Hi, we need a desktop screw-driving robot with two work tables for our own assembly benches, about 300 a year across the plants. It drives M2.5 x 6 pan-head cross-recess screws into small housings. One operator reloads one table while the machine works on the other. Fixtures go up to 130 x 200 mm and 10 kg with the work, 80 mm high, and a screw can sit anywhere in that area. I want a screw every 4 seconds, placed within 0.1 mm each time. Horizontal moves should run at 600 mm/s, and vertical ones at 300 mm/s with 3 kg of tool. Run screws down at 1,000 rpm, tighten to anything up to 0.75 N m, and tell us when a screw stands proud.

It gets 850 x 850 mm of bench and 900 mm of height, and the benches take 100 kg. There's a 230 V socket for each machine (500 W, standard appliance cord) and 5 bar air on 8 mm tube. The stop button has to cut motor power without relying on software. Whatever is moving at full speed must stop within 50 mm, and the head mustn't drop when the power goes.

Our own fitters look after these machines, and we pay for every hour they stand. Changing a bit should need no tools. Cleaning and greasing shouldn't mean taking a fixture off, because then we have to teach every position again. The electrics must come out without lifting the machine. Wear parts should be standard sizes that any industrial dealer stocks.

The designer's answer:

**What the screw and the fixture ask for**

A 130 x 200 mm fixture needs a table a little larger, so I take 150 x 240 mm. A loaded table weighs about 12.3 kg: 10 kg of work and fixture, and 2.3 kg of table, saddle and guide blocks. At 600 mm/s it carries 0.5 x 12.3 x 0.6² = 2.2 J, which the end stops must absorb.

The screw is 6 mm long with a 5 mm head. That is near the limit for blowing down a tube, where a stubby screw can tumble. I pick it from a bought screw presenter with a vacuum nozzle.

**Who moves: the tables or the bridge**

A bridge that travels over two fixed tables would move about 24 kg, and it would pass over the operator's hands. Stopping it at 7.2 m/s² takes 24 x 7.2 = 173 N, against 88 N for a loaded table. So the bridge stands still. Each table has its own Y axis, and the head has X and Z.

The presenter stands between the tables on a 150 mm plate. Half that plate, a 10 mm gap and half a table put each table 160 mm from the middle. The table edges then lie at ±235 mm, and an X stroke of 500 mm covers them. A Y stroke of 332 mm brings the table's front edge under the bit. With a table fully forward, its rear edge is 64 mm ahead of the driver mount.

**Belts across, a screw for the lift**

A 10 mm lead ball screw would turn at 3,600 rpm for 600 mm/s, where a stepper has little torque left. A 20-tooth HTD 5M pulley moves 100 mm a turn and needs 360 rpm. A 2 N m closed-loop stepper gives 2 x 2π / 0.1 = 125 N peak, and I count on 88 N. Each strand is tensioned to 65 N, just over half the peak. That keeps both taut far from the motor. Close to it, braking with 88 N takes over 80 N off the short strand, so it goes slack. The tension must rise to the 125 N peak; whether motor shaft and idler bear that has to be worked out, then tested. X, Y1 and Y2 share motor, pulley, idler and belt clamp.

On Z, a snapped belt would drop the head whatever the motor brake did. Z therefore has a 12 mm ball screw of 10 mm lead and a 1.2 N m stepper with a power-off brake. At 300 mm/s it turns at 1,800 rpm and is rated at 400 N. Two angular-contact bearings hold the screw at the top, and a 626 floats at the bottom.

**Guides and the load path**

Each table runs on one size 20 rail with two blocks, 30 mm left of the table's middle, which leaves room for the belt beside it. The far table edge is 105 mm from the rail. The driver's push there, 41 N of spring and about 11 N of weight, gives 5.5 N m, and 10 kg on the table's middle adds 2.9 N m. Both are small for these blocks. If Z stalls there, its 670 N make 70 N m, against about 270 N m that one such block may take at rest.

The bit hangs 156 mm ahead of the X rail seats, and the two size 15 rails are 82 mm apart. If Z stalls at its 670 N peak, each rail sees 670 x 156 / 82 = 1.3 kN, shared by two blocks.

The bridge must not stand on painted sheet. Milled risers pass through windows in the deck and carry the columns on the 12.7 mm bed, metal to metal. The beam has a closed cell along its back against twist.

**Driving the screw and knowing that it is home**

A 50 W servo with a 5:1 gearhead gives 0.16 x 5 x 0.94 = 0.75 N m. That torque at 1,000 rpm would take 79 W, so the screw runs down fast and is tightened below about 600 rpm.

The driver floats 10 mm on a small rail under a spring. The spring has 1 mm wire, a 6 mm mean diameter and 26 coils, so 1.8 N/mm. It presses with 23 N at rest and 41 N at full float. A slot sensor trips after 7 mm, 3 mm before the float bottoms, and so reports a screw that stands proud.

The nozzle yields 10 mm and lets the bit 5.5 mm out. Its spring holds about 7 N, against 0.06 MPa x 38.5 mm² = 2.3 N of suction. A sprung collar on the chuck is lifted 3 mm to free the bit, which is then drawn out by hand through the nozzle.

**Making 300 a year**

- Shell, pan, rear panel, electrical plate, Y and beam covers and the drag chain's bracket are 5052 aluminium, 1.6 and 3.2 mm thick. The other covers are DC01 steel. All are laser cut and bent, and all but the electrical plate are powder coated. Nothing here repays a press tool.
- Beam, columns and sills are 6063 extrusions. The beam alone takes 0.73 x 300 = 219 m a year. It has 0.8 mm of stock on its seats, so that both rail seats are milled in one set-up.
- The bed is routed from plate, with its rail and riser seats cut together.
- Saddles, motor brackets and the head's load-bearing blocks and plates are milled from 6061, with inside corners that a cutter can reach.
- Chuck and collar are turned from 420 stainless and hardened.
- The arch over the bridge is 6.35 mm 5052 aluminium, bent twice.

**Power, stopping and leads**

A 48 V, 350 W supply feeds the drives, and a 24 V, 100 W supply feeds logic and brake. The stop button opens a safety relay. It cuts the Z brake's current at once and has the motion card stop the axes. After 0.2 s it drops two contactors in series, whatever the card does. An immediate cut would leave a table coasting, since its motor has no brake yet.

Leads for the head climb inside the left column and follow a drag chain on top of the arch. The chain can bend to a radius of 38 mm, which is 6.9 diameters of the thickest lead, so these must be chain-rated cables and count as wear parts.

**Building and mending it**

Sills, posts and bed come first, then shell, tables and presenter. Columns, beam and X axis follow. The Z unit and the driver are built aside and bolted on. Last come the bottom pan and the electrics, on a drawer behind the rear panel.

A table's cover slides out to the front through its saddle, under the fixture. The guide blocks are greased through holes in the end blocks. Bearings are 608, 626, 688 and 708, and belts, rails and motor flanges are catalogue sizes.

**Check against the brief**

- Fixture area and load: met. The bit reaches the whole 150 x 240 mm, with 10 kg on each table.
- Height of work: met. The raised nozzle is 98 mm above the table, so a held screw clears 80 mm of work by about 12 mm. Fully lowered, the bit ends 2 mm above the table, so with 7 mm of float a screw head must sit at least about 9 mm up. A screw at the foot of a tall wall is a weak spot, since only 13.5 mm of slim nozzle stands below its holder. Deeper wells need a longer nozzle and bit: do your housings have any?
- Reloading during work: met by layout. There is no guard or light curtain, so the risk assessment must settle that before use. A guard whose interlocked door opens by hand must enclose the head, and a light curtain before each table must hold it still while hands are in. A hand comes in at about 2,000 mm/s, so some 0.14 s for curtain, relay and braking asks for 280 mm, but the bench leaves about 220 mm before a table: its last stretch forward must be slower, and how much has to be worked out.
- 4 s a screw: about 3.4 s from the far table edge (X 0.9, pick 0.7, Z 0.7, run-down 0.8, tightening 0.3). To be tested.
- 0.1 mm: missed as drawn. The smallest standard screw head, 4.7 mm, can lie (5.1 - 4.7) / 2 = 0.2 mm off centre in the nozzle, whose pocket must centre it. The rest is to be tested: one encoder count is 100 / 4,000 = 0.025 mm, but belt stretch adds to it.
- Speeds and 3 kg tool: met by the drive ratings, with 360 rpm on the belts and, for about 5 kg on Z, 5 x (9.8 + 4) = 69 N of 400 N.
- 0.75 N m: met, as the short tightening may use the 2.2 N m peak. 1,000 rpm, though not both at once: not shown. The servo must turn at 5,000 rpm and is rated at about 3,000, so its top speed has to be confirmed.
- Proud screws: sensor fitted; its threshold is to be tested.
- Space: met as drawn. With brakes, the taller base brings the height to 827 mm, and the X motor's hood will stand 18 mm behind the air gauge; whether the 87 mm of depth then left will hold the light curtains is open. The base is 750 mm wide, and the drag chain swings about 37 mm past its right side at the end of X, so 790 mm in all. It is about 745 mm deep from the hanging spare key to the air gauge, and 797 mm high.
- Mass: met as drawn. The pieces come to about 68 kg, and two 10 kg fixtures bring the bench to 88 kg of its 100 kg. Steel of 1.2, 1.5 and 3 mm in place of the 1.6 and 3.2 mm sheets would add 14 kg, and the bench would carry 102 kg. The softer electrical plate, with all its 52 N taken on the middle line, sags 52 x 556³ / (48 x 70,000 x 1,163) = 2.3 mm. It lies 5 mm above the pan, so its 2.2 mm screw heads stay clear. With the taller base, about 11 kg are left for guard, curtains and brakes, and whether that is enough has to be worked out.
- 230 V, 500 W and air: connections met. Both supplies at full output would slightly exceed 500 W, so the draw in work is to be tested.
- Stop: met for the power cut, which needs no software, but how long the 48 V supply's charge outlasts it has to be worked out. Z's brake need only hold 5 x 9.8 x 0.01 / (2π) = 0.08 N m, but in a mains failure it closes only as the 24 V fades: how far the head sinks until then is open too. The 50 mm is to be tested. A loaded table stops in 0.6² / (2 x 7.2) = 25 mm plus the relay's response, which may take up to 40 ms. If the card has failed, the 50 mm is missed: the table runs at least 120 mm before the contactors drop, then coasts towards its polyurethane buffer, whose 2.2 J stop is to be tested. The belt motors need power-off brakes and torque-off drives, both switched at once by a relay quicker than 40 ms, which alone would take 24 of the 50 mm; their size has to be worked out for the rest. Both take room from the electrics: brakes like Z's reach 30 mm further down, into the supplies' way out, so the base must be 30 mm taller.
- Service: met for bit changes and guides. Standard wear parts: met for bearings, belts, rails and the bit's bush, a bronze one of 4 x 8 x 6 mm, but missed for the nozzle, the chuck, the springs and the ball screw's ends, which are made to drawing. Whether dealers stock the bit with its 3 x 34 mm neck has to be asked. The bush leaves the bit only 0.03 mm, so that every bit turns freely in it is to be tested. The springs must change to catalogue sizes, and the forces that these give float, nozzle and collar have to be worked out. Would you keep a spare nozzle, chuck and ball screw in each plant? The electrics slide out without lifting the machine, but need about 450 mm free behind it. The bench leaves about 100 mm: is the rest free at yours?

Two more points remain. The nozzle fits M2.5 heads only, so other screws need another nozzle. If the float sensor fails and Z stalls on the bit, 670 N reach the small 688 bearing, which must then be replaced. Z's drive must therefore limit its force, to a value still to be worked out.

The model below doesn't have the guard, the curtains, the brakes with their relay and drives, the taller base, the catalogue springs, the centring pocket, the higher belt tension or the limit on Z's force yet. All of them hold up its release.

design.py (build123d, millimetres) builds the pieces and their assembly, and ends with product, the parts list, where each made piece names the folder of its shop programs. Its other words: bodies: what moves as one, the first standing still; joins: how the copies of a body hold; joints: a tree, each at 0 in the pose drawn; stops: copies that meet at the end of a range; loops: pins that close a linkage; couples: gears, screws, belts and cables; springs: their two ends; cables: drawn only; order: each copy with the way it comes from, and how far; show: about six seconds of the product at work; carries: the load of its use; yearly: how many are made in a year; spec: the ratings, loads, sizes and flows of such a product; drives: what moves each axis; tools: tool points with their payload. Part 1 of 5:

FILE: design.py
"""Twin-table desktop screw-driving robot: X on a fixed bridge, two Y tables, Z, and a servo screwdriver with a vacuum nose."""

from functools import cache
from math import atan2, ceil, cos, degrees, dist, pi, radians, sin, tan

from build123d import *


def grid(wide, long, u=0, v=0):
    """The four corners of a hole pattern about (u, v)."""
    return [(u + a * wide / 2, v + b * long / 2) for b in (-1, 1) for a in (-1, 1)]


def row(first, pitch, count):
    return [first + k * pitch for k in range(count)]


SIDES = (-1, 1)

# ---------------------------------------------------------------- stock and standard parts
COVER_T, SKIN_T, BRACKET_T, PLATE_T = 1.21, 1.6, 1.9, 3.17  # sheet gauges: steel, aluminium, steel, aluminium
BEND_R, SKIN_R = 1.5, 2
PITCH = {3: 0.5, 4: 0.7, 5: 0.8, 6: 1, 8: 1.25}
CLEAR = {3: 3.4, 4: 4.5, 5: 5.5, 8: 9}
COUNTERBORE = {3: 6.5, 4: 8, 5: 9.5, 8: 14}
CLINCH_HOLE = {3: 4.2, 4: 5.4}
DOWEL_D, DOWEL_PRESS, DOWEL_SLIP, LEAD_IN = 5, 4.98, 5.02, 0.4  # an m6 pin, and the reamers for it
PIN_D, PIN_L, PIN_PRESS, PIN_SLIP = 4, 16, 3.98, 4.02  # the smaller pin, likewise
DOWEL_SLOT = 2  # of two pins, the second stands in a slot that is this much longer than wide
DATUM = 2.5  # height of the milled shoulders that rails and bearing blocks are pushed against
RING_GRIP, JOURNAL_GRIP = 0.01, 0.006  # the middle of an M7 bearing seat and of a k5 journal
CABLE_HOLE = 12  # takes a push-in cable bush
NEMA, NEMA_PILOT, NEMA_HOLES = 57, 38.1, grid(47.14, 47.14)  # NEMA 23 flange
NEMA_FLANGE, NEMA_SHAFT, SHAFT_FLAT = 5, 24, 3.5
GUIDES = {  # profile guides: rail width, height, screw, counterbore depth; block width, length, height, screw, holes
    "HG20": (20, 17.5, 5, 8.5, 44, 77, 30, 5, grid(32, 36)),
    "HG15": (15, 15, 4, 5.5, 34, 61, 28, 4, grid(26, 26)),
    "EG15": (15, 12.5, 4, 5.5, 34, 40, 24, 4, [(-13, 0), (13, 0)]),
    "MGN12": (12, 8, 3, 4.5, 27, 45, 13, 3, grid(20, 20)),
}
RAIL_PITCH = 60
NIPPLE_L, NIPPLE_DROP, NIPPLE_HOLE = 12, 6, 11  # the grease nipple of an HGH20CA block: length, depth under the block's top, and a hole that clears it
BLOCK_THREAD = {"HG20": 6, "HG15": 5, "EG15": 6, "MGN12": 3.5}  # depth of the blocks' tapped holes
BLOCK_GRIP = {"HG20": 4.5, "HG15": 5.5, "EG15": 5, "MGN12": 5}  # metal under the screws' heads, so that their tips stay clear

# ---------------------------------------------------------------- base
WIDTH, DEPTH, FOOT_H, DECK = 750, 685, 22, 180
LIP, SLOPE, HEM = 21, 49, 14
SHELL_H = DECK - FOOT_H
RUN = (SHELL_H - LIP) / tan(radians(SLOPE))
INSIDE = WIDTH / 2 - SKIN_T
CORNER_RIB_W, CORNER_RIB_UP = 12, 170
SCREEN_W, SCREEN_H, SCREEN_UP, SCREEN_CUT, SCREEN_DEEP = 204, 149, 77, (192, 138), 28  # UP: along the slope from the lip
SCREEN_SCREWS = grid(178, 90)
Y_CENTRE, UPPER_ROW, LOWER_ROW, BUTTON_X, STOP_X = 160, 124, 42, 233, 303
START_BUTTONS = [(s * Y_CENTRE, UPPER_ROW) for s in SIDES]
PLAIN_BUTTONS = [(BUTTON_X, UPPER_ROW), (Y_CENTRE, LOWER_ROW), (BUTTON_X, LOWER_ROW)]
STOP_BUTTON, KEY_SWITCH = (STOP_X, UPPER_ROW), (STOP_X, LOWER_ROW)
BUTTON_D, SWITCH_D = 19, 22  # standard panel holes
SILL_X, SILL_W, SILL_H, SILL_Y = 295, 38.1, 19.05, (22, 678)
SILL_Z = FOOT_H + SKIN_T
SILL_GROOVE = (5, 3.6, 6)  # lower edge, width, depth
FOOT_YS, FOOT_D = (44, 650), 36
POST_YS, POST_D, POST_THREAD = (160, 390, 610), 25.4, 18
POSTS = [(s * SILL_X, y) for s in SIDES for y in POST_YS]
PILLAR_H, BED_T, BED_W, BED_Y = 15, 12.7, 740, (130, 678)
SPACER_H = COVER_T + PILLAR_H
BED_TOP = DECK - SKIN_T - SPACER_H
BED_SEAT = 1.5  # depth of the milled seats for Y rails and risers
SILL_TOP = SILL_Z + SILL_H
POST_H = BED_TOP - BED_T - SILL_TOP
BED_WINDOWS = [(0, 290, 150, 250), *[(s * 298, y, 104, 160) for s in SIDES for y in (275, 480)]]  # x, y, width, length
PAN_Y, PAN_RIM, PAN_SCREW_YS, RIM_SCREW_Z = 16, 20, (110, 280, 440, 585), 12
RIM_SCREW_YS = (90, 350, 610)
REAR_SCREW_Y, REAR_SCREW_ZS = DEPTH - 12, (45, 110)
DECK_SCREW_XS = [s * x for s in SIDES for x in (85, 235, 310)]  # along the deck's rear edge
FAN, FAN_HOLES, INLET, INLET_CUT = (0, 85), grid(71.5, 71.5), (90, 90), (28, 48)  # 80 mm fan, IEC 60320 C14 module
INLET_HOLES = [(-20, 0), (20, 0)]
REAR_SOCKETS, SOCKET_D = [(-58, 110), (-88, 110)], 16  # GX16 sockets for presenter and pendant

# ---------------------------------------------------------------- electrics, on a drawer whose front is the rear panel
# All that stands higher than the supplies keeps to the lane between the two Y motors.
TRAY_W, TRAY_Y, TRAY_FLANGE = 562, (245, DEPTH - SKIN_T), (540, 26)  # flange: width, height
TRAY_SCREW_XS, TRAY_SCREW_H = (-250, -90, 90, 250), 18
TRAY_Z = SILL_Z + SILL_GROOVE[0]
TRAY_TOP = TRAY_Z + PLATE_T
TIE_SLOTS = [p for y in (376, 642) for p in grid(120, 9, 0, y)]
SUPPLY_Y, CARD_Y, DRIVE_Y, DRIVE_XS = 310, 440, 565, row(-71, 48, 5)
UNITS = {  # places, size, fixing holes
    "Motor supply": ([(-162, SUPPLY_Y)], (215, 115, 30), grid(150, 50)),
    "Logic supply": ([(205, SUPPLY_Y)], (129, 97, 30), [(-39, 0), (39, 0)]),
    "Mains filter": ([(95, SUPPLY_Y)], (45, 60, 30), [(0, -36), (0, 36)]),
    "Stepper drive": ([(x, DRIVE_Y) for x in DRIVE_XS[:4]], (34, 96, 76), [(0, -55), (0, 55)]),
    "Spindle drive": ([(DRIVE_XS[4], DRIVE_Y)], (34, 96, 76), [(0, -55), (0, 55)]),
    "Safety relay": ([(100, CARD_Y)], (22.5, 82, 80), [(0, -47), (0, 47)]),
    "Contactor": ([(40, SUPPLY_Y), (-15, SUPPLY_Y)], (45, 58, 57), [(0, -35), (0, 35)]),
    "Terminal strip": ([(135, 435)], (28, 110, 20), [(0, -61), (0, 61)]),
    "Earth bar": ([(185, 600)], (12, 84, 14), [(0, -48), (0, 48)]),
}
CARD, CARD_SIZE, CARD_T, CARD_HOLES, STANDOFF_H = (-10, CARD_Y), (180, 110), 1.6, grid(170, 100) + [(5, -50), (5, 50)], 12
CARD_SLOTS = row(-70, 20, 4) + row(20, 20, 3)
CARD_PLUGS = {  # name: x, y on the card
    **{name: (x, 46) for name, x in zip(("Y1 drive", "Y2 drive", "X drive", "Z drive", "spindle drive", "brake", "valve"), CARD_SLOTS)},
    **{name: (x, -46) for name, x in zip(("start 1", "start 2", "reset", "pause", "halt", "safety", "screen"), CARD_SLOTS)},
    **{name: (-82, y) for name, y in zip(("Y1 home", "Y2 home", "X home", "Z home"), row(-27, 18, 4))},
    "vacuum": (82, -27), "presenter": (82, -9), "pendant": (82, 9), "power": (82, 29),
    "float": (-54, -4), "spindle bus": (-48, -20), "brake feed": (66, 7),
}
EARTH_STUD, REAR_STUD, PAN_STUD, SHELL_STUD = (235, 585), (215, 40), (344, 640), (110, 60)  # each sheet has its own, on metal left bare of paint
TAG_T, LOCK_WASHER_T = 0.8, 0.5

# ---------------------------------------------------------------- belt drive of X, Y1 and Y2
# A drive's own frame: x across the belt, y along it, z up from the face that carries it.
DRIVE_H, MOUNT_T = 30, 6
TEETH, BELT_PITCH, BELT_W, BELT_MID = 20, 5, 15, 16  # HTD 5M
PULLEY_D, BELT_BACK, TOOTH_H, TOOTH_D = 30.7, 1.75, 2.1, 3
PULLEY_Z, PULLEY_RIM, IDLER_SEAT = (7, 25), 36, 11.5
IDLER_TOP = IDLER_SEAT + 2 * 7  # two 608 bearings
PULLEY_SCREW_Z = 12
MOTOR_L, MOTOR_SHAFT, ENCODER_L = 76, 30, 18  # on X too, the shaft reaches past the belt's far edge
BRACKET_SIZE, BRACKET_HOLES, MOTOR_WINDOW = (62, 88), [(-23, -38), (-6, -38), (-23, 38), (23, 38)], 59
BRACKET_NOTCH = (24, 16)  # the belt clamp runs into it
TENSIONER_SLOTS, TENSIONER_TRAVEL, TENSIONER_Y = [(-10, -22), (10, -22)], 5, (-30, 12)
JACK_Z, JACK_LUG = 22.5, (9, 10.5, 27)  # the jack screw draws the tensioner by this lug, 0.7 mm a turn, until each strand pulls 65 N
JACK_T, JACK_FOOT, JACK_HOLES = 9.5, 10, (-16, 16)
JACK_Y = TENSIONER_Y[0] - TENSIONER_TRAVEL / 2 - JACK_T  # the outer face of the block that it pulls against
CLAMP_L, CLAMP_T, CLAMP_GAP = 40, 13, 1.5
CLAMP_HOLES, CLAMP_TOP_HOLES = grid(30, 22, 0, BELT_MID), [(8, -5.5), (8, 5.5)]
FLAG_SPOT, FLAG_L, FLAG_HOLES = (-5.5, 32), 23, [(-7, 0), (-13.5, 0)]
SENSOR_HOLES, SENSOR_FOOT, SENSOR_LEAD = [(-4, 7), (4, 7)], 2.5, -16
BUFFER_D, BUFFER_L = 12, 10  # polyurethane; stops a coasting axis

# ---------------------------------------------------------------- Y axes
Y_ENDS, Y_COVER_W, Y_COVER_H, Y_SKIRT = (141, 673), 120, 30, 7.5
Y_HEIGHT = DECK + Y_COVER_H - BED_TOP
TABLE_Y, TABLE_SIZE, TABLE_T, TABLE_HOLES = 238, (150, 240), 10, grid(134, 100)
TABLE_DOWELS = [(-67, -20), (67, 35)]  # staggered, so that the table seats one way round only
BIT_Y, OVERRUN = 450, 3  # the buffers stand OVERRUN beyond the working stroke
Y_TRAVEL = BIT_Y - TABLE_Y + TABLE_SIZE[1] / 2  # brings the table's front edge under the bit
Y_RANGE = (-OVERRUN, Y_TRAVEL + OVERRUN)
END_T, END_W, END_HOLES, Y_COVER_SCREW_X, Y_COVER_SCREW_Z = 9.5, 112, (-47, 47), 47, 25
SADDLE_W, SADDLE_T, SADDLE_H, SADDLE_EAR = 144, 9, 21.5, 10
SADDLE_Y = (Y_ENDS[0] + END_T + BUFFER_L - TABLE_Y - Y_RANGE[0], Y_ENDS[1] - END_T - BUFFER_L - TABLE_Y - Y_RANGE[1])  # its ends, from the table's middle
Y_RAIL_X, Y_RAIL_Y, Y_RAIL_L, Y_BLOCKS = -30, sum(Y_ENDS) / 2, 510, (-39, 39)
Y_RAIL_HOLES = row(-4 * RAIL_PITCH, RAIL_PITCH, 9)
Y_BELT_X, Y_MOTOR, Y_IDLER, Y_FLAG = 25, 618, Y_ENDS[0] - JACK_Y, -10
Y_CLAMP = Y_MOTOR - 387.5  # the clamp's ribs lie between the belt's teeth
Y_BUFFER_Z = DRIVE_H + 5
STRIP_H, STRIP_FOOT, STRIP_HOLES = 29, 18, row(-240, 120, 5)
STRIP_SCREW_X = 11

# ---------------------------------------------------------------- bridge
BRIDGE_Y, BRIDGE_TOP, ARCH_T, ARCH_R = (555, 680), 650, 6.35, 14
ARCH_GAP = (600, 21)  # where the carriage rises through the arch, too narrow for a 12 mm finger
COLUMN_X, COLUMN_Y, COLUMN_SIZE, COLUMN_WALL, COLUMN_H = 350.5, 616.5, (36, 120), 5, 320
FACE_Y, BACK_Y = COLUMN_Y - COLUMN_SIZE[1] / 2, COLUMN_Y + COLUMN_SIZE[1] / 2
COLUMN_BOLTS, COLUMN_DOWELS, DUCT = [(0, -46), (0, 46)], [(7, -28), (7, 28)], (-4, 16, 36)  # duct: x, width, length
DOWEL_PORT = (9, 16, 11)  # the rib of the column that takes a dowel: x, width, length
COLUMN_GAP, RISER_X = 0.5, (-18, 15.5)  # the risers come up through the deck, and hold the columns clear of its paint
RISER_H = BED_SEAT + SPACER_H + SKIN_T + COLUMN_GAP
COLUMN_SCREW_X, COLUMN_SCREW_ZS, ARCH_SCREW_ZS = -10, (17, 315), (50, 270)
BEAM_Z, BEAM_L, BEAM_H, BEAM_FOOT, BEAM_LIP = DECK + COLUMN_H, 730, 134, 10, (558, 562, 13)
WEB_Y, PAD, RIB, CELL_H, CELL_WALL = 608, 2, 16, 41, 5
BEAM_STOCK, BEAM_SEAT_X, SHOULDER_W = 0.8, 330, 4.5  # the extrusion has stock on its rail pads and its foot
X_BELT_Z, X_RAIL_ZS, X_RAIL_L, X_BLOCKS = 572, (532, 614), 630, (-31, 31)
X_RAIL_HOLES = row(-5 * RAIL_PITCH, RAIL_PITCH, 11)
X_TRAVEL, HEAD_X = 500, -244
X_MOTOR, X_IDLER, X_CLAMP = HEAD_X + 577.5, HEAD_X - 77.5, -5  # CLAMP: from the head's middle
BEAM_DUCT, BEAM_OUTLET = (638, 18, 30), (266, 646, 56, 22)  # slots that pass the looms' largest plug, 24 x 14: y, width, length; x, y, length, width
BEAM_COVER_W, BEAM_COVER_Z, BEAM_COVER_X, BEAM_COVER_ZS = 668, (534.25, 643.4), 325, (557, 618)
GUARD_W, GUARD_Z, GUARD_SCREWS = 680, (501, 522.75), [(x, 505) for x in row(-300, 200, 4)]  # leaves a slot of 11.5 under the beam cover
BEAM_END_T, BEAM_END_ZS, BEAM_END_SEAT, X_BUFFER_Y = 12, (532, 628), 570, 570
REAR_COVER_Z, REAR_COVER_XS, CELL_MID = (486, 643), (-280, -110, 110, 220), BEAM_Z + 22
HOOD_X, HOOD_SIZE, HOOD_HOLES = 309, (114, 68, 38), grid(80, 88)
AIR_X, AIR_SCREWS, BOWLS, BOWL_Y, BOWL_Z = 2, (-48, 48), (-18, 18), 700, 435
AIR_HOLE = (192, 560)
AIR_UNITS = {"Valve": (130, 650), "Ejector": (-40, 650), "Vacuum switch": (-130, 650)}
AIR_UNIT_L, AIR_UNIT_HOLES = {"Valve": 64, "Ejector": 50, "Vacuum switch": 30}, [(0, -14), (0, 14)]

# ---------------------------------------------------------------- head: x from its middle, heights from its foot
HEAD_Z, HEAD_W, HEAD_H, HEAD_FRONT, HEAD_BACK = 445, 84, 342, 472, 553
HEAD_WING = (292, 42, 11)  # foot, reach and fall of the cover's rear wing
TONGUE_Y = (579, 592)  # under the wing, in a slot of the shelf
HEAD_SCREW_HS, CAP_SCREW_YS, CAP_W, CAP_H = (30, 120, 195), (490, 535), 70, 9.5
Z_TRAVEL, Z_PLATE_T, Z_PLATE_H, Z_PLATE_W = 100, 10, 217.5, HEAD_W - 2 * COVER_T
Z_FACE = HEAD_BACK - Z_PLATE_T
CARRIAGE_W, CARRIAGE_NECK, CARRIAGE_T, CARRIAGE_RIBS = 118, 80, 12.5, ((78.75, 88.25), (203, 215))
CARRIAGE_Y = WEB_Y - DRIVE_H
Z_PLATE_HOLES, Z_PLATE_DOWELS = [(x, h) for h in (83.5, 209) for x in (-9, 32)], [(12, 83.5), (-20, 209)]
Z_RAIL_X, Z_RAIL_H, Z_RAIL_L, Z_BLOCKS = -22, 102, 200, (124, 178)
Z_RAIL_HOLES = row(-1.5 * RAIL_PITCH, RAIL_PITCH, 4)
SCREW_X, SCREW_Y, SCREW_LEAD = 12, 524.5, 10  # ball screw 1210
NUT_H, NUT_FLANGE, NUT_HOLES, RING_T = (115, 147), 8, grid(22.6, 22.6), 5
NUT_THREAD, NUT_RELIEF = 10, 5.5  # length of the threads for the nut's screws, and the bore under each that passes the tap
BEARING_SIDE, Z_DATUM_HS = 15, ((0, 70), (95, 125), (146, 198))  # from the screw to the datum side of both bearing blocks; the datum's three lengths
UPPER_H, UPPER_T, UPPER_HOLES, RETAINER_HOLES = 160, 18, (-10.5, 20), grid(23, 23)
RETAINER_NIP = 0.2  # the outer rings stand proud by this, so that the retainer clamps them
LOWER_T, LOWER_HOLES = 10, (-10.5, 10.5)
Z_BRACKET_T, Z_BRACKET_Y, Z_BRACKET_HOLES, CHAIN_SCREW_XS = 9.5, (495, 560), (-30, 3, 21), (-20, 29)
Z_BRACKET_LIP = 2
Z_MOTOR_H, Z_MOTOR_L, BRAKE_L = Z_PLATE_H + Z_BRACKET_T, 56, 30
Z_COUPLING_H, Z_COUPLING_L, HUB_SCREW = 190, 25, 3.5  # a coupling's set screws stand HUB_SCREW from its ends
Z_SET_HS = (Z_COUPLING_H + HUB_SCREW, Z_COUPLING_H + Z_COUPLING_L - HUB_SCREW)
LIFT_Y, LIFT_TOP, Z_FLAG = 507, 187, (-32, 513)
CARRIER_T, CARRIER_W, CARRIER_H, CARRIER_HOLES = 10, 79, (7, 150), [(x, h) for h in (123, 141) for x in (Z_RAIL_X, 33)]
CARRIER_Y = LIFT_Y - CARRIER_T
FLOAT, FLOAT_RAIL_H, FLOAT_RAIL_L, FLOAT_BLOCK_H = 10, 58, 95, 57
FLOAT_RAIL_HOLES = row(-37.5, 25, 4)
NOSE_Y, NOSE_T, NOSE_W, NOSE_H = CARRIER_Y - GUIDES["MGN12"][6], 10, 34, (-81, 81)
NOSE_LIP, NOSE_PLAY = 2, 0.08  # mount and holder lie between the same two lips, which puts bearing and bush in line
VANE_X, VANE_H, FLOAT_TRIP = -14.5, 93, 7  # a pin breaks the float sensor's beam 3 mm before the float bottoms, and keeps it broken to the stop
POST_X, POST_Y, EAR_H, POST_L, POST_TIP = 27, NOSE_Y - 5, (29, 41), 145, -37
SEAT_H, SEAT_T, SEAT_HOLES = NOSE_H[1] + FLOAT, 12, (14, 29)
MOUNT_W, MOUNT_H, MOUNT_FRONT, MOUNT_HOLES = 60, (-2, 32), 28, grid(20, 18, 0, 15)
MOUNT_WINDOW = (27, 13, 22.5)  # width, height, middle above the mount's foot
SERVO, SERVO_PILOT, SERVO_HOLES = 42, 30, [(16.25, -16.25), (-16.25, 16.25)]  # 40 mm servo flange: two M4 on a circle of 46
GEARHEAD_L, SERVO_L, SERVO_ENCODER_L, GEAR_RATIO = 26, 37, 17, 5
COUPLING_H, COUPLING_L = 9, 20
SET_HS = (COUPLING_H + HUB_SCREW, COUPLING_H + COUPLING_L - HUB_SCREW)
BIT_D, BIT_L, BIT_TAIL, BIT_GROOVE, BIT_BORE = 3.98, 100, 5, 9, 4.1  # 4 mm round shank with half-moon tail and ball groove, as electric screwdrivers take
CHUCK_L, CHUCK_D, CHUCK_BODY, CHUCK_FLANGE, CHUCK_FLAT, BIT_GRIP = 33, 12, 8, 5, 9, 16
BIT_SEAT, CHUCK_PLAY = BIT_GRIP - BIT_TAIL + 0.3, 0.1  # depth of the round bore; the collar's play
TAIL_SLOT, BALL_D, BALL_R, BALL_HOLE = 5.556, 2.5, 2.72, (2.6, 2)  # BALL_R: from the axis; the hole's cone leaves lips that keep the ball
CLIP_GROOVE, CLIP_T = (6, 1.2, 0.8), 0.7  # for a DIN 6799 clip: diameter, distance from the end, width
CHUCK_LIFT, CHUCK_LAND, CHUCK_BORES = 3, (4, 8), (9.5, 10.4)  # the collar's stroke; its land over the ball, and its bores below and above
CHUCK_COLLAR_Z = CLIP_GROOVE[1] + CLIP_T - CHUCK_L
BALL_Z = BIT_GRIP - BIT_GROOVE - CHUCK_L
HOLDER_T, HOLDER_FRONT, HOLDER_HOLES = 15, 14, (-10.5, 10.5)
SLEEVE_H, SLEEVE_HEX, SLEEVE_BODY, SLEEVE_NECK, PORT_Z = -104, 15.875, 22, 23, 17  # SLEEVE_H: its lower end
COLLAR_Z, COLLAR_L, NOZZLE_STROKE, NOZZLE_L, NOZZLE_D = 5, 2, 10, 24.5, 7  # the bit comes 5.5 out, into a counterbore; the inside
SPRING_END, GLAND_Z, GLAND_D, FRONT_HEX, FRONT_L = 35, 37.6, 5.7, 11.112, 6
BUSH_D, BUSH_L, BUSH_GRIP, BUSH_BORE = 8, 6, 0.03, 4.01  # a catalogue bush 4 x 8 x 6; pressed in, it leaves the bit 0.03
BIT_WAY, SCREW_POCKET = 4.5, (5.1, 2.5)  # the pocket takes the head of an ISO 7045 M2.5 screw
SLEEVE_BORES = [(10, COLLAR_Z + 1.5), (9.3, COLLAR_Z + COLLAR_L + NOZZLE_STROKE), (8, SPRING_END), (BIT_WAY, SLEEVE_BODY + SLEEVE_NECK)]
SLEEVE_RELIEF, FRONT_RELIEF = (10.6, 2.5), (8.9, 1.3)  # thread reliefs: diameter, width
TIP_H = SLEEVE_H + COLLAR_Z - NOZZLE_L
SHELF_H, SHELF_BACK, SHELF_REACH, SHELF_SLOT, FILTER, FILTER_HOLES = 289, 664, 82, (33, 640, 22, 36), (67, 592), (-12, 12)
PLUG_TOP, PLUG_LEAN, PLUG_L, TIE_Z = (69, 500, 199), 17, 132, -63.5

# ---------------------------------------------------------------- drag chain 15 x 30
LINK, LINK_H, LINK_W, LINKS, ROLLING_LINKS, LINK_SWING = 25, 20, 40, 31, 17, 36
CHAIN_Y, CHAIN_PIN, CHAIN_FIXED, CHAIN_END_HOLES = 640, 88, 90, [(-21, -8), (-21, 8)]  # the first pin from the head, the last that rolls from the middle
CHAIN_LOW, CHAIN_HIGH = BRIDGE_TOP + LINK_H / 2, HEAD_Z + SHELF_H + LINK_H / 2
CHAIN_ANCHOR = CHAIN_FIXED - (LINKS - ROLLING_LINKS) * LINK
ARCH_HOLE = (-309, CHAIN_Y, 27, 34, 8)  # x, y, width, length, corner

# ---------------------------------------------------------------- screw presenter
PRESENTER_Y, PRESENTER_SIZE, PRESENTER_STEP, PRESENTER_FEET = 438, (128, 217, 147), (90, 70), 3
PRESENTER_HOLES = grid(96, 170, 0, PRESENTER_SIZE[1] / 2)
PLINTH_W, PLINTH_T, PLINTH_HOLES = 150, 10, grid(139, 180, 0, PRESENTER_SIZE[1] / 2)
PLINTH_TRAVEL = 5  # sets the pickup under the nozzle, which no axis moves in y
FENCE_SIZE, FENCE_HOLES = (51, 7, 20), (-17, 17)


# ---------------------------------------------------------------- faces, holes and folds
# A spot is a place on a face whose z points out of the metal: holes go in along -z, and screws sit on it.
def top(z, points):
    return [Pos(x, y, z) for x, y in points]


def under(z, points):
    return [Pos(x, y, z) * Rot(180, 0, 0) for x, y in points]


def front(y, points):
    return [Pos(x, y, z) * Rot(90, 0, 0) for x, z in points]


def back(y, points):
    return [Pos(x, y, z) * Rot(-90, 0, 0) for x, z in points]


def left(x, points):
    return [Pos(x, y, z) * Rot(0, -90, 0) for y, z in points]


def right(x, points):
    return [Pos(x, y, z) * Rot(0, 90, 0) for y, z in points]


def flanks(x, points):
    return left(-x, points) + right(x, points)


def shift(points, u, v):
    return [(a + u, b + v) for a, b in points]


def sunk(spots, depth):
    return [spot * Pos(0, 0, -depth) for spot in spots]


def on(frames, spots):
    """The spots of a piece, on every copy of it."""
    return [frame * spot for frame in frames for spot in spots]


DOWN = (Align.CENTER, Align.CENTER, Align.MAX)
UP = (Align.CENTER, Align.CENTER, Align.MIN)
CUT = Mode.SUBTRACT


def drill(spots, d, depth, point=False):
    with Locations(*spots):
        Cylinder(d / 2, depth, align=DOWN, mode=CUT)
    if point:
        with Locations(*sunk(spots, depth)):
            Cone(0, d / 2, d / 2 / tan(radians(59)), align=DOWN, mode=CUT)


def tap(spots, m, depth, blind=False):
    drill(spots, m, depth)
    if blind:
        drill(spots, round(m - PITCH[m] + 0.01, 1), depth + 2.5 * PITCH[m], point=True)


def counterbore(spots, m, depth, sink=None):
    drill(spots, CLEAR[m], depth)
    drill(spots, COUNTERBORE[m], sink or m + 0.5)


def bevel(spots, d, width=LEAD_IN):
    with Locations(*spots):
        Cone(d / 2, d / 2 + width, width, align=DOWN, mode=CUT)


def countersink(spots, m, depth):
    drill(spots, CLEAR[m], depth)
    bevel(spots, CLEAR[m], (2.24 * m - CLEAR[m]) / 2)


def seat(spots, d, depth):
    """A reamed or bored fit with its lead-in."""
    drill(spots, d, depth)
    bevel(spots, d)


def dowel_hole(spots, d, depth):
    seat(spots, d, depth)
    drill(spots, round(d - 0.2, 1), depth + 1, point=True)


def block(x0, x1, y0, y1, z0, z1, mode=Mode.ADD):
    with Locations((min(x0, x1), min(y0, y1), min(z0, z1))):
        Box(abs(x1 - x0), abs(y1 - y0), abs(z1 - z0), align=Align.MIN, mode=mode)


def boss(spots, d, height):
    with Locations(*spots):
        Cylinder(d / 2, height, align=UP)


def outline(plane, corners, radius=0):
    with BuildSketch(plane) as sketch:
        Polygon(*corners, align=None)
        if radius:
            fillet(sketch.vertices(), radius)
    return sketch.sketch


def turned(profile):
    """Revolves a half section (radius, z) about z."""
    revolve(outline(Plane.XZ, profile), Axis.Z)


def across(axis, start):
    """The sketch plane square to an axis: (y, z) for x, (x, z) for y, (x, y) for z."""
    return {"x": Plane.YZ.offset(start), "y": Plane.XZ.offset(-start), "z": Plane.XY.offset(start)}[axis]


ALONG = {"x": (1, 0, 0), "y": (0, 1, 0), "z": (0, 0, 1)}


def prism(axis, start, end, corners, radius=0, mode=Mode.ADD):
    extrude(outline(across(axis, start), corners, radius), end - start, dir=ALONG[axis], mode=mode)


def fold(axis, start, end, line, t=COVER_T, r=BEND_R):
    """Sheet bent about one axis. line follows one of its faces; the metal lies to the left of it."""
    ways = [(Vector(b) - Vector(a)).normalized() for a, b in zip(line, line[1:])]
    lefts = [Vector(-w.Y, w.X) for w in ways]
    other = [Vector(p) + (a + b) * (t / (1 + a.dot(b))) for p, a, b in zip(line, lefts[:1] + lefts, lefts + lefts[-1:])]
    with BuildSketch(across(axis, start)) as section:
        Polygon(*line, *[(p.X, p.Y) for p in other[::-1]], align=None)
        for k, (a, b) in enumerate(zip(ways, ways[1:]), 1):
            inner, outer = (other[k], Vector(line[k]))[:: 1 if a.cross(b).Z > 0 else -1]
            for corner, radius in ((inner, r), (outer, r + t)):
                fillet(section.vertices().sort_by_distance(corner)[0], radius)
    extrude(section.sketch, end - start, dir=ALONG[axis])


def window(spots, wide, long, radius, depth):
    for spot in spots:
        with BuildSketch(Plane(spot)) as sketch:
            if 2 * radius < min(wide, long):
                RectangleRounded(wide, long, radius)
            else:
                SlotOverall(max(wide, long), 2 * radius, rotation=90 * (long > wide))
        extrude(sketch.sketch, -depth, mode=CUT)


def hexagon(flats, z0, z1, mode=Mode.ADD):
    with BuildSketch(Plane.XY.offset(z0)) as sketch:
        RegularPolygon(flats / 2, 6, major_radius=False)
    extrude(sketch.sketch, z1 - z0, mode=mode)


# ---------------------------------------------------------------- frames that place the assemblies
SHELL = Pos(0, 0, FOOT_H)
PANEL = Pos(0, 0, LIP) * Rot(SLOPE, 0, 0)  # the sloped face, in the shell
Y_UNITS = [Pos(s * Y_CENTRE, 0, 0) for s in SIDES]  # in the bed
BED = Pos(0, 0, BED_TOP)
COLUMNS = [Pos(-COLUMN_X, COLUMN_Y) * Rot(0, 0, 180), Pos(COLUMN_X, COLUMN_Y)]
X_DRIVE = Location(Plane((0, WEB_Y, X_BELT_Z), x_dir=(0, 0, 1), z_dir=(0, -1, 0)))  # its y runs to the left
BEAM = Pos(0, WEB_Y, BEAM_Z)
HEAD = Pos(HEAD_X, 0, HEAD_Z)
PLINTH_SPOTS = shift(PLINTH_HOLES, 0, PRESENTER_Y)
Y_MIDDLE, Y_LENGTH = sum(Y_ENDS) / 2, Y_ENDS[1] - Y_ENDS[0]
Y_END_YS = (Y_ENDS[0] + END_T / 2, Y_ENDS[1] - END_T / 2)
STRIP_X = Y_COVER_W / 2 - COVER_T
Y_SENSOR = (Y_BELT_X + FLAG_SPOT[0], TABLE_Y + Y_FLAG)
X_SENSOR = (FLAG_SPOT[0], X_TRAVEL / 2 + FLAG_SPOT[1])
FLOAT_SENSOR = Pos(VANE_X, 0, VANE_H + PIN_D / 2 + FLOAT_TRIP) * Rot(90, 0, 180)  # on the driver carrier, its lead upward


# ---------------------------------------------------------------- base
@cache
def make_base_shell():
    """Deck, sloped panel and sides from one blank."""
    corner, half = SKIN_R + SKIN_T, WIDTH / 2
    deck_from = RUN + corner * tan(radians(SLOPE / 2))
    below_deck = (RUN - 5 * cos(radians(SLOPE)), SHELL_H - 5 * sin(radians(SLOPE)))
    nose = [(0, LIP), (0, 0), (HEM, 0)]
    with BuildPart() as part:
        fold("x", corner - half, half - corner, [(DEPTH, SHELL_H), (RUN, SHELL_H), *nose], SKIN_T, SKIN_R)
        for start, end in ((0.2 - INSIDE, corner - half), (half - corner, INSIDE - 0.2)):  # a root gap of 0.2 for the two welded front seams
            fold("x", start, end, [below_deck, *nose], SKIN_T, SKIN_R)
        fold("y", deck_from, DEPTH, [(half, 0), (half, SHELL_H), (-half, SHELL_H), (-half, 0)], SKIN_T, SKIN_R)
        cheek = [(0, 0), (deck_from, 0), (deck_from, SHELL_H - corner), (RUN - corner / tan(radians(SLOPE)), SHELL_H - corner), (0, LIP)]
        prism("x", -half, -INSIDE, cheek)
        prism("x", INSIDE, half, cheek)
        window([PANEL * Pos(0, SCREEN_UP)], *SCREEN_CUT, 1, SKIN_T)
        drill(on([PANEL], top(0, START_BUTTONS + PLAIN_BUTTONS)), BUTTON_D + 0.3, SKIN_T)
        drill(on([PANEL], top(0, [STOP_BUTTON, KEY_SWITCH])), SWITCH_D + 0.3, SKIN_T)
        window(on(Y_UNITS, top(SHELL_H, [(0, Y_MIDDLE)])), Y_COVER_W + 1, Y_LENGTH + 1, 1, SKIN_T)
        window(on(COLUMNS, top(SHELL_H, [(sum(RISER_X) / 2, 0)])), RISER_X[1] - RISER_X[0] + 1, COLUMN_SIZE[1] + 1, 2.5, SKIN_T)
        drill(top(SHELL_H, [(x, REAR_SCREW_Y) for x in DECK_SCREW_XS]), 5, SKIN_T)
        drill(top(SHELL_H, PLINTH_SPOTS), CLEAR[5], SKIN_T)
        drill(flanks(half, [(y, RIM_SCREW_Z) for y in RIM_SCREW_YS] + [(REAR_SCREW_Y, z) for z in REAR_SCREW_ZS]), 5, SKIN_T)
        drill(right(half, [SHELL_STUD]), 4, SKIN_T)
    return part.part


@cache
def make_corner_rib():
    """Backs a front seam of the shell. Side, rib and panel are welded into one, and the outside is ground smooth."""
    def under_slope(up, deep):
        return tuple((PANEL * Pos(0, up, -deep)).position)[1:]

    inner, low = SKIN_T + CORNER_RIB_W, SKIN_R + SKIN_T + 1
    knee = (HEM, LIP + HEM * tan(radians(SLOPE)) - inner / cos(radians(SLOPE)))
    corners = [(SKIN_T, low), (HEM, low), knee, under_slope(CORNER_RIB_UP, inner), under_slope(CORNER_RIB_UP, SKIN_T), under_slope(3, SKIN_T), (SKIN_T, LIP - 3)]
    with BuildPart() as part:
        prism("x", -PLATE_T / 2, PLATE_T / 2, corners)
    return part.part


PAN_BACK = DEPTH - SKIN_T
PAN_NUTS = flanks(INSIDE, [(y, RIM_SCREW_Z) for y in RIM_SCREW_YS])
REAR_NUTS = flanks(INSIDE, [(REAR_SCREW_Y - DEPTH, z) for z in REAR_SCREW_ZS]) + top(SHELL_H - SKIN_T, [(x, REAR_SCREW_Y - DEPTH) for x in DECK_SCREW_XS])
TRAY_SCREWS = [(x, TRAY_Z - FOOT_H + TRAY_SCREW_H) for x in TRAY_SCREW_XS]


@cache
def make_bottom_pan():
    corner = BEND_R + SKIN_T + 1
    with BuildPart() as part:
        fold("y", PAN_Y + corner, PAN_BACK, [(-INSIDE, PAN_RIM), (-INSIDE, 0), (INSIDE, 0), (INSIDE, PAN_RIM)], SKIN_T)
        fold("x", corner - INSIDE, INSIDE - corner, [(PAN_Y, 12), (PAN_Y, 0), (PAN_BACK, 0)], SKIN_T)
        drill(PAN_NUTS, CLINCH_HOLE[4], SKIN_T)
        drill(under(0, [(s * SILL_X, y) for s in SIDES for y in FOOT_YS]), FOOT_D + 3, SKIN_T)
        drill(under(0, [(s * SILL_X, y) for s in SIDES for y in PAN_SCREW_YS]), 5, SKIN_T)
        drill(under(0, [PAN_STUD]), 4, SKIN_T)
        window(under(0, [(x, 120) for x in row(-240, 20, 25)]), 5, 60, 2.5, SKIN_T)  # cooling air comes in here
    return part.part


@cache
def make_rear_panel():
    height, corner, reach = SHELL_H - SKIN_T, SKIN_R + SKIN_T, COLUMN_X + RISER_X[0] - 4
    with BuildPart() as part:
        fold("z", PAN_RIM + 4, height - corner - 1, [(INSIDE, -20), (INSIDE, 0), (-INSIDE, 0), (-INSIDE, -20)], SKIN_T, SKIN_R)
        block(corner - INSIDE, INSIDE - corner, -SKIN_T, 0, 0, height - corner - 1)
        fold("x", -reach, reach, [(0, 0), (0, height), (-10, height)], SKIN_T, SKIN_R)  # passes behind the Y end blocks
        for x in DECK_SCREW_XS:
            block(x - 10, x + 10, -20, -10, height - SKIN_T, height)
        drill(REAR_NUTS, CLINCH_HOLE[4], SKIN_T)
        drill(back(0, TRAY_SCREWS), 6, SKIN_T)
        drill(back(0, shift(FAN_HOLES, *FAN)), CLEAR[4], SKIN_T)
        for x in row(-32, 8, 9):  # the fan's grille
            window(back(0, [(FAN[0] + x, FAN[1])]), 5, 72 if abs(x) < 20 else 48, 2.5, SKIN_T)
        window(back(0, [INLET]), *INLET_CUT, 1, SKIN_T)
        drill(back(0, shift(INLET_HOLES, *INLET)), CLEAR[3], SKIN_T)
        drill(back(0, REAR_SOCKETS), SOCKET_D + 0.3, SKIN_T)
        drill(back(0, [REAR_STUD]), 4, SKIN_T)
    return part.part


def sill_section():
    """An extruded bar with a groove in each side: the electrical plate slides in the inner ones."""
    low, wide, deep = SILL_GROOVE
    with BuildSketch(Plane.XZ) as section:
        Rectangle(SILL_W, SILL_H, align=(Align.CENTER, Align.MIN))
        with Locations(*[(s * SILL_W / 2, low + wide / 2) for s in SIDES]):
            Rectangle(2 * deep, wide, mode=CUT)
    return section.sketch


@cache
def make_sill():
    def along(ys):
        return [(0, y - SILL_Y[0]) for y in ys]

    with BuildPart() as part:
        extrude(sill_section(), SILL_Y[1] - SILL_Y[0], dir=ALONG["y"])
        tap(under(0, along(FOOT_YS)), 8, SILL_H)
        countersink(under(0, along(POST_YS)), 8, SILL_H)
        tap(under(0, along(PAN_SCREW_YS)), 4, 11, blind=True)
    return part.part


@cache
def make_post():
    with BuildPart() as part:
        Cylinder(POST_D / 2, POST_H, align=UP)
        chamfer(part.edges().filter_by(GeomType.CIRCLE), 0.5)
        tap(top(POST_H, [(0, 0)]) + under(0, [(0, 0)]), 8, POST_THREAD, blind=True)
    return part.part


def unit_holes(*names):
    return [p for name in names for place in UNITS[name][0] for p in shift(UNITS[name][2], *place)]


SUPPLY_THREAD = {"Motor supply": 4, "Logic supply": 3}
FLANGED_UNITS = ("Mains filter", "Stepper drive", "Spindle drive", "Safety relay", "Contactor", "Terminal strip", "Earth bar")


@cache
def make_electrical_plate():
    (near, far), half, (wide, high) = TRAY_Y, TRAY_W / 2, TRAY_FLANGE
    with BuildPart() as part:
        prism("z", 0, PLATE_T, [(5 - half, near), (half - 5, near), (half, near + 15), (half, far - 12), (-half, far - 12), (-half, near + 15)])  # tapered to enter the sills
        fold("x", -wide / 2, wide / 2, [(far - 20, 0), (far, 0), (far, high)], PLATE_T, 3.2)
        tap(back(far, [(x, TRAY_SCREW_H) for x in TRAY_SCREW_XS]), 5, PLATE_T)
        for name, m in SUPPLY_THREAD.items():
            drill(top(PLATE_T, unit_holes(name)), CLEAR[m], PLATE_T)
        tap(top(PLATE_T, unit_holes(*FLANGED_UNITS)), 3, PLATE_T)
        drill(top(PLATE_T, shift(CARD_HOLES, *CARD)), CLINCH_HOLE[3], PLATE_T)
        drill(top(PLATE_T, [EARTH_STUD]), 4, PLATE_T)
        window(top(PLATE_T, TIE_SLOTS), 10, 4, 2, PLATE_T)
    return part.part


@cache
def make_motion_card():
    with BuildPart() as part:
        with BuildSketch():
            Rectangle(*CARD_SIZE)
            with Locations(*CARD_HOLES):
                Circle(1.6, mode=CUT)
        extrude(amount=CARD_T)
    return part.part


Y_RAIL_SPOTS = [(Y_RAIL_X, Y_RAIL_Y + y) for y in Y_RAIL_HOLES]
Y_END_SPOTS = [(x, y) for y in Y_END_YS for x in END_HOLES]
STRIP_SPOTS = [(s * (STRIP_X + STRIP_SCREW_X), Y_MIDDLE + y) for s in SIDES for y in STRIP_HOLES]
RISER_SEAT = (COLUMN_X + RISER_X[0] - 3, FACE_Y - 3)  # its inner corner; it runs out at the bed's


@cache
def make_bed():
    """The seats of both Y rails and both risers are milled in one set-up; each rail is pushed against its groove's left wall."""
    with BuildPart() as part:
        with BuildSketch():
            with Locations((0, sum(BED_Y) / 2)):
                RectangleRounded(BED_W, BED_Y[1] - BED_Y[0], 3)
        extrude(amount=-BED_T)
        for x, y, wide, long in BED_WINDOWS:
            window(top(0, [(x, y)]), wide, long, 12, BED_T)
        drill(top(0, POSTS) + on(COLUMNS, top(0, COLUMN_BOLTS)), CLEAR[8], BED_T)
        window(on(Y_UNITS, top(0, [(Y_RAIL_X + 1.5, Y_RAIL_Y)])), GUIDES["HG20"][0] + 3, Y_RAIL_L + 14, 6.5, BED_SEAT)
        window(top(0, [(s * BED_W / 2, BED_Y[1]) for s in SIDES]), BED_W - 2 * RISER_SEAT[0], 2 * (BED_Y[1] - RISER_SEAT[1]), 6.5, BED_SEAT)
        seat(on(COLUMNS, top(-BED_SEAT, COLUMN_DOWELS[:1])), DOWEL_SLIP, BED_T)
        window(on(COLUMNS, top(0, COLUMN_DOWELS[1:])), DOWEL_SLIP, DOWEL_SLIP + DOWEL_SLOT, DOWEL_SLIP / 2, BED_T)
        window(on(COLUMNS, top(0, [(DUCT[0], 0)])), *DUCT[1:], DUCT[1] / 2, BED_T)
        tap(top(0, PLINTH_SPOTS), 4, BED_T)
        window(on(Y_UNITS, top(0, [(Y_BELT_X, Y_MOTOR)])), MOTOR_WINDOW, MOTOR_WINDOW, 5, BED_T)
        tap(on(Y_UNITS, top(0, Y_RAIL_SPOTS + shift(BRACKET_HOLES, Y_BELT_X, Y_MOTOR))), 5, BED_T)
        tap(on(Y_UNITS, top(0, STRIP_SPOTS + shift(TENSIONER_SLOTS, Y_BELT_X, Y_IDLER))), 4, BED_T)
        tap(on(Y_UNITS, top(0, shift(SENSOR_HOLES, *Y_SENSOR))), 3, BED_T)
        drill(on(Y_UNITS, top(0, [(Y_SENSOR[0], Y_SENSOR[1] + SENSOR_LEAD)])), CABLE_HOLE, BED_T)
        drill(on(Y_UNITS, top(0, Y_END_SPOTS)), CLEAR[5], BED_T)
    return part.part


@cache
def make_riser():
    with BuildPart() as part:
        with BuildSketch():
            with Locations((sum(RISER_X) / 2, 0)):
                RectangleRounded(RISER_X[1] - RISER_X[0], COLUMN_SIZE[1], 2)
        extrude(amount=RISER_H)
        drill(top(RISER_H, COLUMN_BOLTS), CLEAR[8], RISER_H)
        drill(top(RISER_H, COLUMN_DOWELS), CLEAR[5], RISER_H)
        window(top(RISER_H, [(DUCT[0], 0)]), *DUCT[1:], DUCT[1] / 2, RISER_H)
    return part.part


@cache
def make_deck_spacer():
    with BuildPart() as part:
        Cylinder(6, SPACER_H, align=UP)
        chamfer(part.edges().filter_by(GeomType.CIRCLE), 0.5)
        drill(top(SPACER_H, [(0, 0)]), CLEAR[4], SPACER_H)
    return part.part


# ---------------------------------------------------------------- belt drives
@cache
def make_motor_bracket():
    with BuildPart() as part:
        with BuildSketch():
            RectangleRounded(*BRACKET_SIZE, 3)
        extrude(amount=MOUNT_T)
        window(under(0, [(BRACKET_NOTCH[0] / 2, -BRACKET_SIZE[1] / 2)]), BRACKET_NOTCH[0], 2 * BRACKET_NOTCH[1], 3.5, MOUNT_T)
        seat(under(0, [(0, 0)]), NEMA_PILOT, MOUNT_T)
        tap(under(0, NEMA_HOLES), 4, MOUNT_T)
        drill(under(0, BRACKET_HOLES), CLEAR[5], MOUNT_T)
    return part.part


@cache
def make_tensioner():
    (near, far), (wide, long, high) = TENSIONER_Y, JACK_LUG
    with BuildPart() as part:
        prism("z", 0, MOUNT_T, [(-18, near), (18, near), (18, far), (-18, far)], 3)
        block(-wide / 2, wide / 2, near, near + long, MOUNT_T, high)
        tap(front(near, [(0, JACK_Z)]), 4, long)
        tap(top(MOUNT_T, [(0, 0)]), 5, MOUNT_T)
        window(top(MOUNT_T, TENSIONER_SLOTS), CLEAR[4], CLEAR[4] + TENSIONER_TRAVEL, CLEAR[4] / 2, MOUNT_T)
    return part.part


JACK_SPOTS = [(x, JACK_Y + JACK_T / 2) for x in JACK_HOLES]


@cache
def make_jack_block():
    """Takes the jack screw of the X belt, as the front end blocks do on Y. Built about the idler's axis."""
    half, neck, high = JACK_HOLES[1] + 5, 7, JACK_Z + 6.5
    with BuildPart() as part:
        prism("y", JACK_Y, JACK_Y + JACK_T, [(-half, 0), (half, 0), (half, JACK_FOOT), (neck, JACK_FOOT), (neck, high), (-neck, high), (-neck, JACK_FOOT), (-half, JACK_FOOT)])
        fillet([part.edges().filter_by(Axis.Y).sort_by_distance((s * neck, JACK_Y, JACK_FOOT))[0] for s in SIDES], 3.3)
        counterbore(front(JACK_Y, [(0, JACK_Z)]), 4, JACK_T)
        drill(top(JACK_FOOT, JACK_SPOTS), CLEAR[4], JACK_FOOT)
    return part.part


@cache
def make_idler_shaft():
    """Hollow, and shorter than its two 608 bearings: one screw clamps their inner rings and the collar to the tensioner."""
    bore, collar, journal, end = CLEAR[5] / 2, 5.75, 3.995, IDLER_TOP - 0.5
    with BuildPart() as part:
        turned([(bore, MOUNT_T), (collar, MOUNT_T), (collar, IDLER_SEAT), (journal, IDLER_SEAT), (journal, end - LEAD_IN), (journal - LEAD_IN, end), (bore, end)])
    return part.part


@cache
def make_belt_clamp():
    """Both ends of the belt lie in its grooves, and the clamp plate seats on the lands beside them. Built in the drive's frame."""
    face, land, channel = PULLEY_D / 2, PULLEY_D / 2 + BELT_BACK, BELT_W / 2 + 0.3
    with BuildPart() as part:
        block(face - CLAMP_T, land, -CLAMP_L / 2, CLAMP_L / 2, CLAMP_GAP, DRIVE_H)
        block(face, land, -CLAMP_L / 2, CLAMP_L / 2, BELT_MID - channel, BELT_MID + channel, CUT)
        grooves = [(y, BELT_MID) for y in row(-3.5 * BELT_PITCH, BELT_PITCH, 8)]
        window(right(land, grooves), BELT_W + 3.3, 3.3, 1.65, BELT_BACK + TOOTH_H + 0.1)
        tap(right(land, CLAMP_HOLES), 3, CLAMP_T + BELT_BACK)
        tap(top(DRIVE_H, CLAMP_TOP_HOLES), 4, 9, blind=True)
    return part.part


@cache
def make_clamp_plate():
    with BuildPart() as part:
        with BuildSketch():
            with Locations((0, BELT_MID - 0.5)):
                RectangleRounded(CLAMP_L, 29, 2)
            with Locations(*CLAMP_HOLES):
                Circle(CLEAR[3] / 2, mode=CUT)
        extrude(amount=BRACKET_T)
    return part.part


@cache
def make_home_flag():
    with BuildPart() as part:
        fold("y", -5, 5, [(-17, 0), (COVER_T / 2, 0), (COVER_T / 2, FLAG_L)])
        drill(top(COVER_T, FLAG_HOLES), CLEAR[3], COVER_T)
    return part.part


# ---------------------------------------------------------------- Y axes
@cache
def make_y_end_block():
    height = Y_HEIGHT - SKIN_T
    with BuildPart() as part:
        block(-END_W / 2, END_W / 2, -END_T / 2, END_T / 2, 0, height)
        block(-END_W / 2, END_W / 2, -END_T / 2, 1.6 - END_T / 2, height - 1.6, height, CUT)  # room for the cover's bend
        tap(under(0, [(x, 0) for x in END_HOLES]), 5, 15, blind=True)
        tap(front(-END_T / 2, [(s * Y_COVER_SCREW_X, Y_COVER_SCREW_Z) for s in SIDES]), 3, END_T)
        tap(top(height, [(s * Y_COVER_SCREW_X, 0) for s in SIDES]), 3, 9, blind=True)
        tap(front(-END_T / 2, [(Y_RAIL_X, Y_BUFFER_Z)]), 4, END_T)
        drill(front(-END_T / 2, [(Y_RAIL_X, GUIDES["HG20"][6] - BED_SEAT - NIPPLE_DROP)]), NIPPLE_HOLE, END_T)  # the grease nipple enters here, and is greased through it
        counterbore(front(-END_T / 2, [(Y_BELT_X, JACK_Z)]), 4, END_T)
    return part.part


@cache
def make_y_side_strip():
    with BuildPart() as part:
        fold("y", 1 - Y_LENGTH / 2, Y_LENGTH / 2 - 1, [(0, STRIP_H), (0, 0), (STRIP_FOOT, 0)])
        drill(top(COVER_T, [(STRIP_SCREW_X, y) for y in STRIP_HOLES]), 5, COVER_T)
    return part.part

@cache
def make_y_cover():
    """It slides out to the front, under the table. Its origin is on the top face, over the front of the front end block."""
    half, corner = Y_COVER_W / 2, BEND_R + SKIN_T
    with BuildPart() as part:
        fold("y", BEND_R + 1, Y_LENGTH, [(half, -Y_SKIRT), (half, 0), (-half, 0), (-half, -Y_SKIRT)], SKIN_T)
        fold("x", corner + 0.5 - half, half - corner - 0.5, [(Y_LENGTH, 0), (-SKIN_T, 0), (-SKIN_T, 0.5 - Y_COVER_H)], SKIN_T)
        block(-half, half, -SKIN_T, 0, 0.5 - Y_COVER_H, -Y_SKIRT - 1)
        drill(front(-SKIN_T, [(s * Y_COVER_SCREW_X, Y_COVER_SCREW_Z - Y_HEIGHT) for s in SIDES]), 3.6, SKIN_T)
        drill(top(0, [(s * Y_COVER_SCREW_X, Y_LENGTH - END_T / 2) for s in SIDES]), 3.6, SKIN_T)
    return part.part


SADDLE_BLOCK_HOLES = [p for y in Y_BLOCKS for p in shift(GUIDES["HG20"][8], Y_RAIL_X, y)]
SADDLE_CLAMP_HOLES = shift(CLAMP_TOP_HOLES, Y_BELT_X, Y_CLAMP - TABLE_Y)


@cache
def make_saddle():
    gap, pad = SADDLE_W / 2 - SADDLE_EAR, GUIDES["HG20"][4] / 2
    with BuildPart() as part:
        block(-SADDLE_W / 2, SADDLE_W / 2, *SADDLE_Y, 0, SADDLE_H)
        block(-gap, gap, *SADDLE_Y, SADDLE_T, SADDLE_H, CUT)  # the cover passes through here
        block(Y_RAIL_X - pad, Y_RAIL_X + pad, *SADDLE_Y, -BED_SEAT, 0)  # sits on the guide blocks
        window(under(0, [(Y_BELT_X, SADDLE_Y[1])]), 14, 90, 7, 2)  # passes over the motor's shaft
        counterbore(top(SADDLE_T, SADDLE_BLOCK_HOLES), 5, SADDLE_T + BED_SEAT, SADDLE_T + BED_SEAT - BLOCK_GRIP["HG20"])
        counterbore(top(SADDLE_T, SADDLE_CLAMP_HOLES), 4, SADDLE_T, SADDLE_T - BLOCK_GRIP["HG15"])
        tap(top(SADDLE_T, shift(FLAG_HOLES, Y_SENSOR[0], Y_FLAG)), 3, SADDLE_T)
        tap(top(SADDLE_H, TABLE_HOLES), 5, 11, blind=True)
        dowel_hole(top(SADDLE_H, TABLE_DOWELS), DOWEL_PRESS, 8)
    return part.part


@cache
def make_table():
    """The user drills it for his fixture."""
    with BuildPart() as part:
        with BuildSketch():
            RectangleRounded(*TABLE_SIZE, 5)
        extrude(amount=TABLE_T)
        counterbore(top(TABLE_T, TABLE_HOLES), 5, TABLE_T)
        dowel_hole(under(0, TABLE_DOWELS), DOWEL_SLIP, 5)
    return part.part


# ---------------------------------------------------------------- bridge
def column_section():
    """An extruded tube with ports for two bolts and two dowels; the looms climb inside it."""
    wide, deep = COLUMN_SIZE
    with BuildSketch(Plane.XY.offset(COLUMN_GAP)) as section:
        RectangleRounded(wide, deep, 2)
        Rectangle(wide - 2 * COLUMN_WALL, deep - 2 * COLUMN_WALL, mode=CUT)
        with Locations(*[(x, y * 1.08) for x, y in COLUMN_BOLTS]):
            RectangleRounded(15, 20, 3)
        with Locations(*[(DOWEL_PORT[0], y) for _, y in COLUMN_DOWELS]):
            RectangleRounded(*DOWEL_PORT[1:], 2)
    return section.sketch


@cache
def make_column():
    """Both ends are milled in one set-up. Its origin is on the deck."""
    wide, deep = COLUMN_SIZE
    dowels = top(COLUMN_H, COLUMN_DOWELS) + under(COLUMN_GAP, COLUMN_DOWELS)
    with BuildPart() as part:
        extrude(column_section(), COLUMN_H - COLUMN_GAP)
        tap(top(COLUMN_H, COLUMN_BOLTS) + under(COLUMN_GAP, COLUMN_BOLTS), 8, 23, blind=True)
        drill(dowels, DOWEL_PRESS, 10, point=True)
        bevel(dowels, DOWEL_PRESS)
        covers = [(COLUMN_SCREW_X, z) for z in COLUMN_SCREW_ZS]
        tap(front(-deep / 2, covers) + back(deep / 2, covers), 3, COLUMN_WALL)
        tap(right(wide / 2, [(y, z) for _, y in COLUMN_DOWELS for z in ARCH_SCREW_ZS]), 4, 8, blind=True)
    return part.part


RAIL_EDGES = [z - BEAM_Z - GUIDES["HG15"][0] / 2 for z in X_RAIL_ZS]  # the lower edges of the X rails, above the beam's foot
SHOULDER_GAPS = [  # edge, from, to: the shoulders end with the rails, and the upper one lets a key reach the belt clamp
    *[(edge, *sorted((s * X_RAIL_L / 2, s * (BEAM_L / 2 + 2)))) for s in SIDES for edge in RAIL_EDGES],
    (RAIL_EDGES[1], HEAD_X + X_CLAMP - CLAMP_L / 2, HEAD_X + X_CLAMP + CLAMP_L / 2),
]


def beam_section():
    """The extrusion, from the web's face and the beam's foot: front lip, two rail pads with shoulders, and a closed cell against twist."""
    def shoulder(edge):
        return [(pad, edge + BEAM_STOCK), (-PAD - DATUM, edge + BEAM_STOCK), (-PAD - DATUM, edge - SHOULDER_W), (0, edge - SHOULDER_W)]

    lip_front, lip_back, lip_h = BEAM_LIP[0] - WEB_Y, BEAM_LIP[1] - WEB_Y, BEAM_LIP[2]
    low, high = (z - BEAM_Z for z in X_RAIL_ZS)
    rear, rib, pad = BACK_Y - WEB_Y, RIB - PAD, -PAD - BEAM_STOCK
    with BuildSketch(Plane.YZ) as section:
        Polygon((lip_front, -BEAM_STOCK), (rear, -BEAM_STOCK), (rear, CELL_H), (MOUNT_T, CELL_H), (MOUNT_T, high - 10), (rib, high - 10), (rib, BEAM_H), (pad, BEAM_H),
                *shoulder(RAIL_EDGES[1]), (0, low + 10), (pad, low + 10), *shoulder(RAIL_EDGES[0]), (0, BEAM_FOOT),
                (lip_back, BEAM_FOOT), (lip_back, lip_h), (lip_front, lip_h), align=None)
        Polygon((MOUNT_T, BEAM_FOOT), (rear - CELL_WALL, BEAM_FOOT), (rear - CELL_WALL, CELL_H - CELL_WALL), (rib, CELL_H - CELL_WALL),
                (rib, low - 8), (MOUNT_T, low - 8), align=None, mode=CUT)
    return section.sketch


BEAM_BOLTS = [(s * COLUMN_X, COLUMN_Y + y) for s in SIDES for _, y in COLUMN_BOLTS]
BEAM_DOWELS = [(s * (COLUMN_X + x), COLUMN_Y + y) for s in SIDES for x, y in COLUMN_DOWELS[:1]]
BEAM_END_SPOTS = [(s * BEAM_COVER_X, z) for s in SIDES for z in BEAM_END_ZS]
HOOD_SPOTS = shift(HOOD_HOLES, HOOD_X, X_BELT_Z)
AIR_UNIT_SPOTS = [p for place in AIR_UNITS.values() for p in shift(AIR_UNIT_HOLES, *place)]
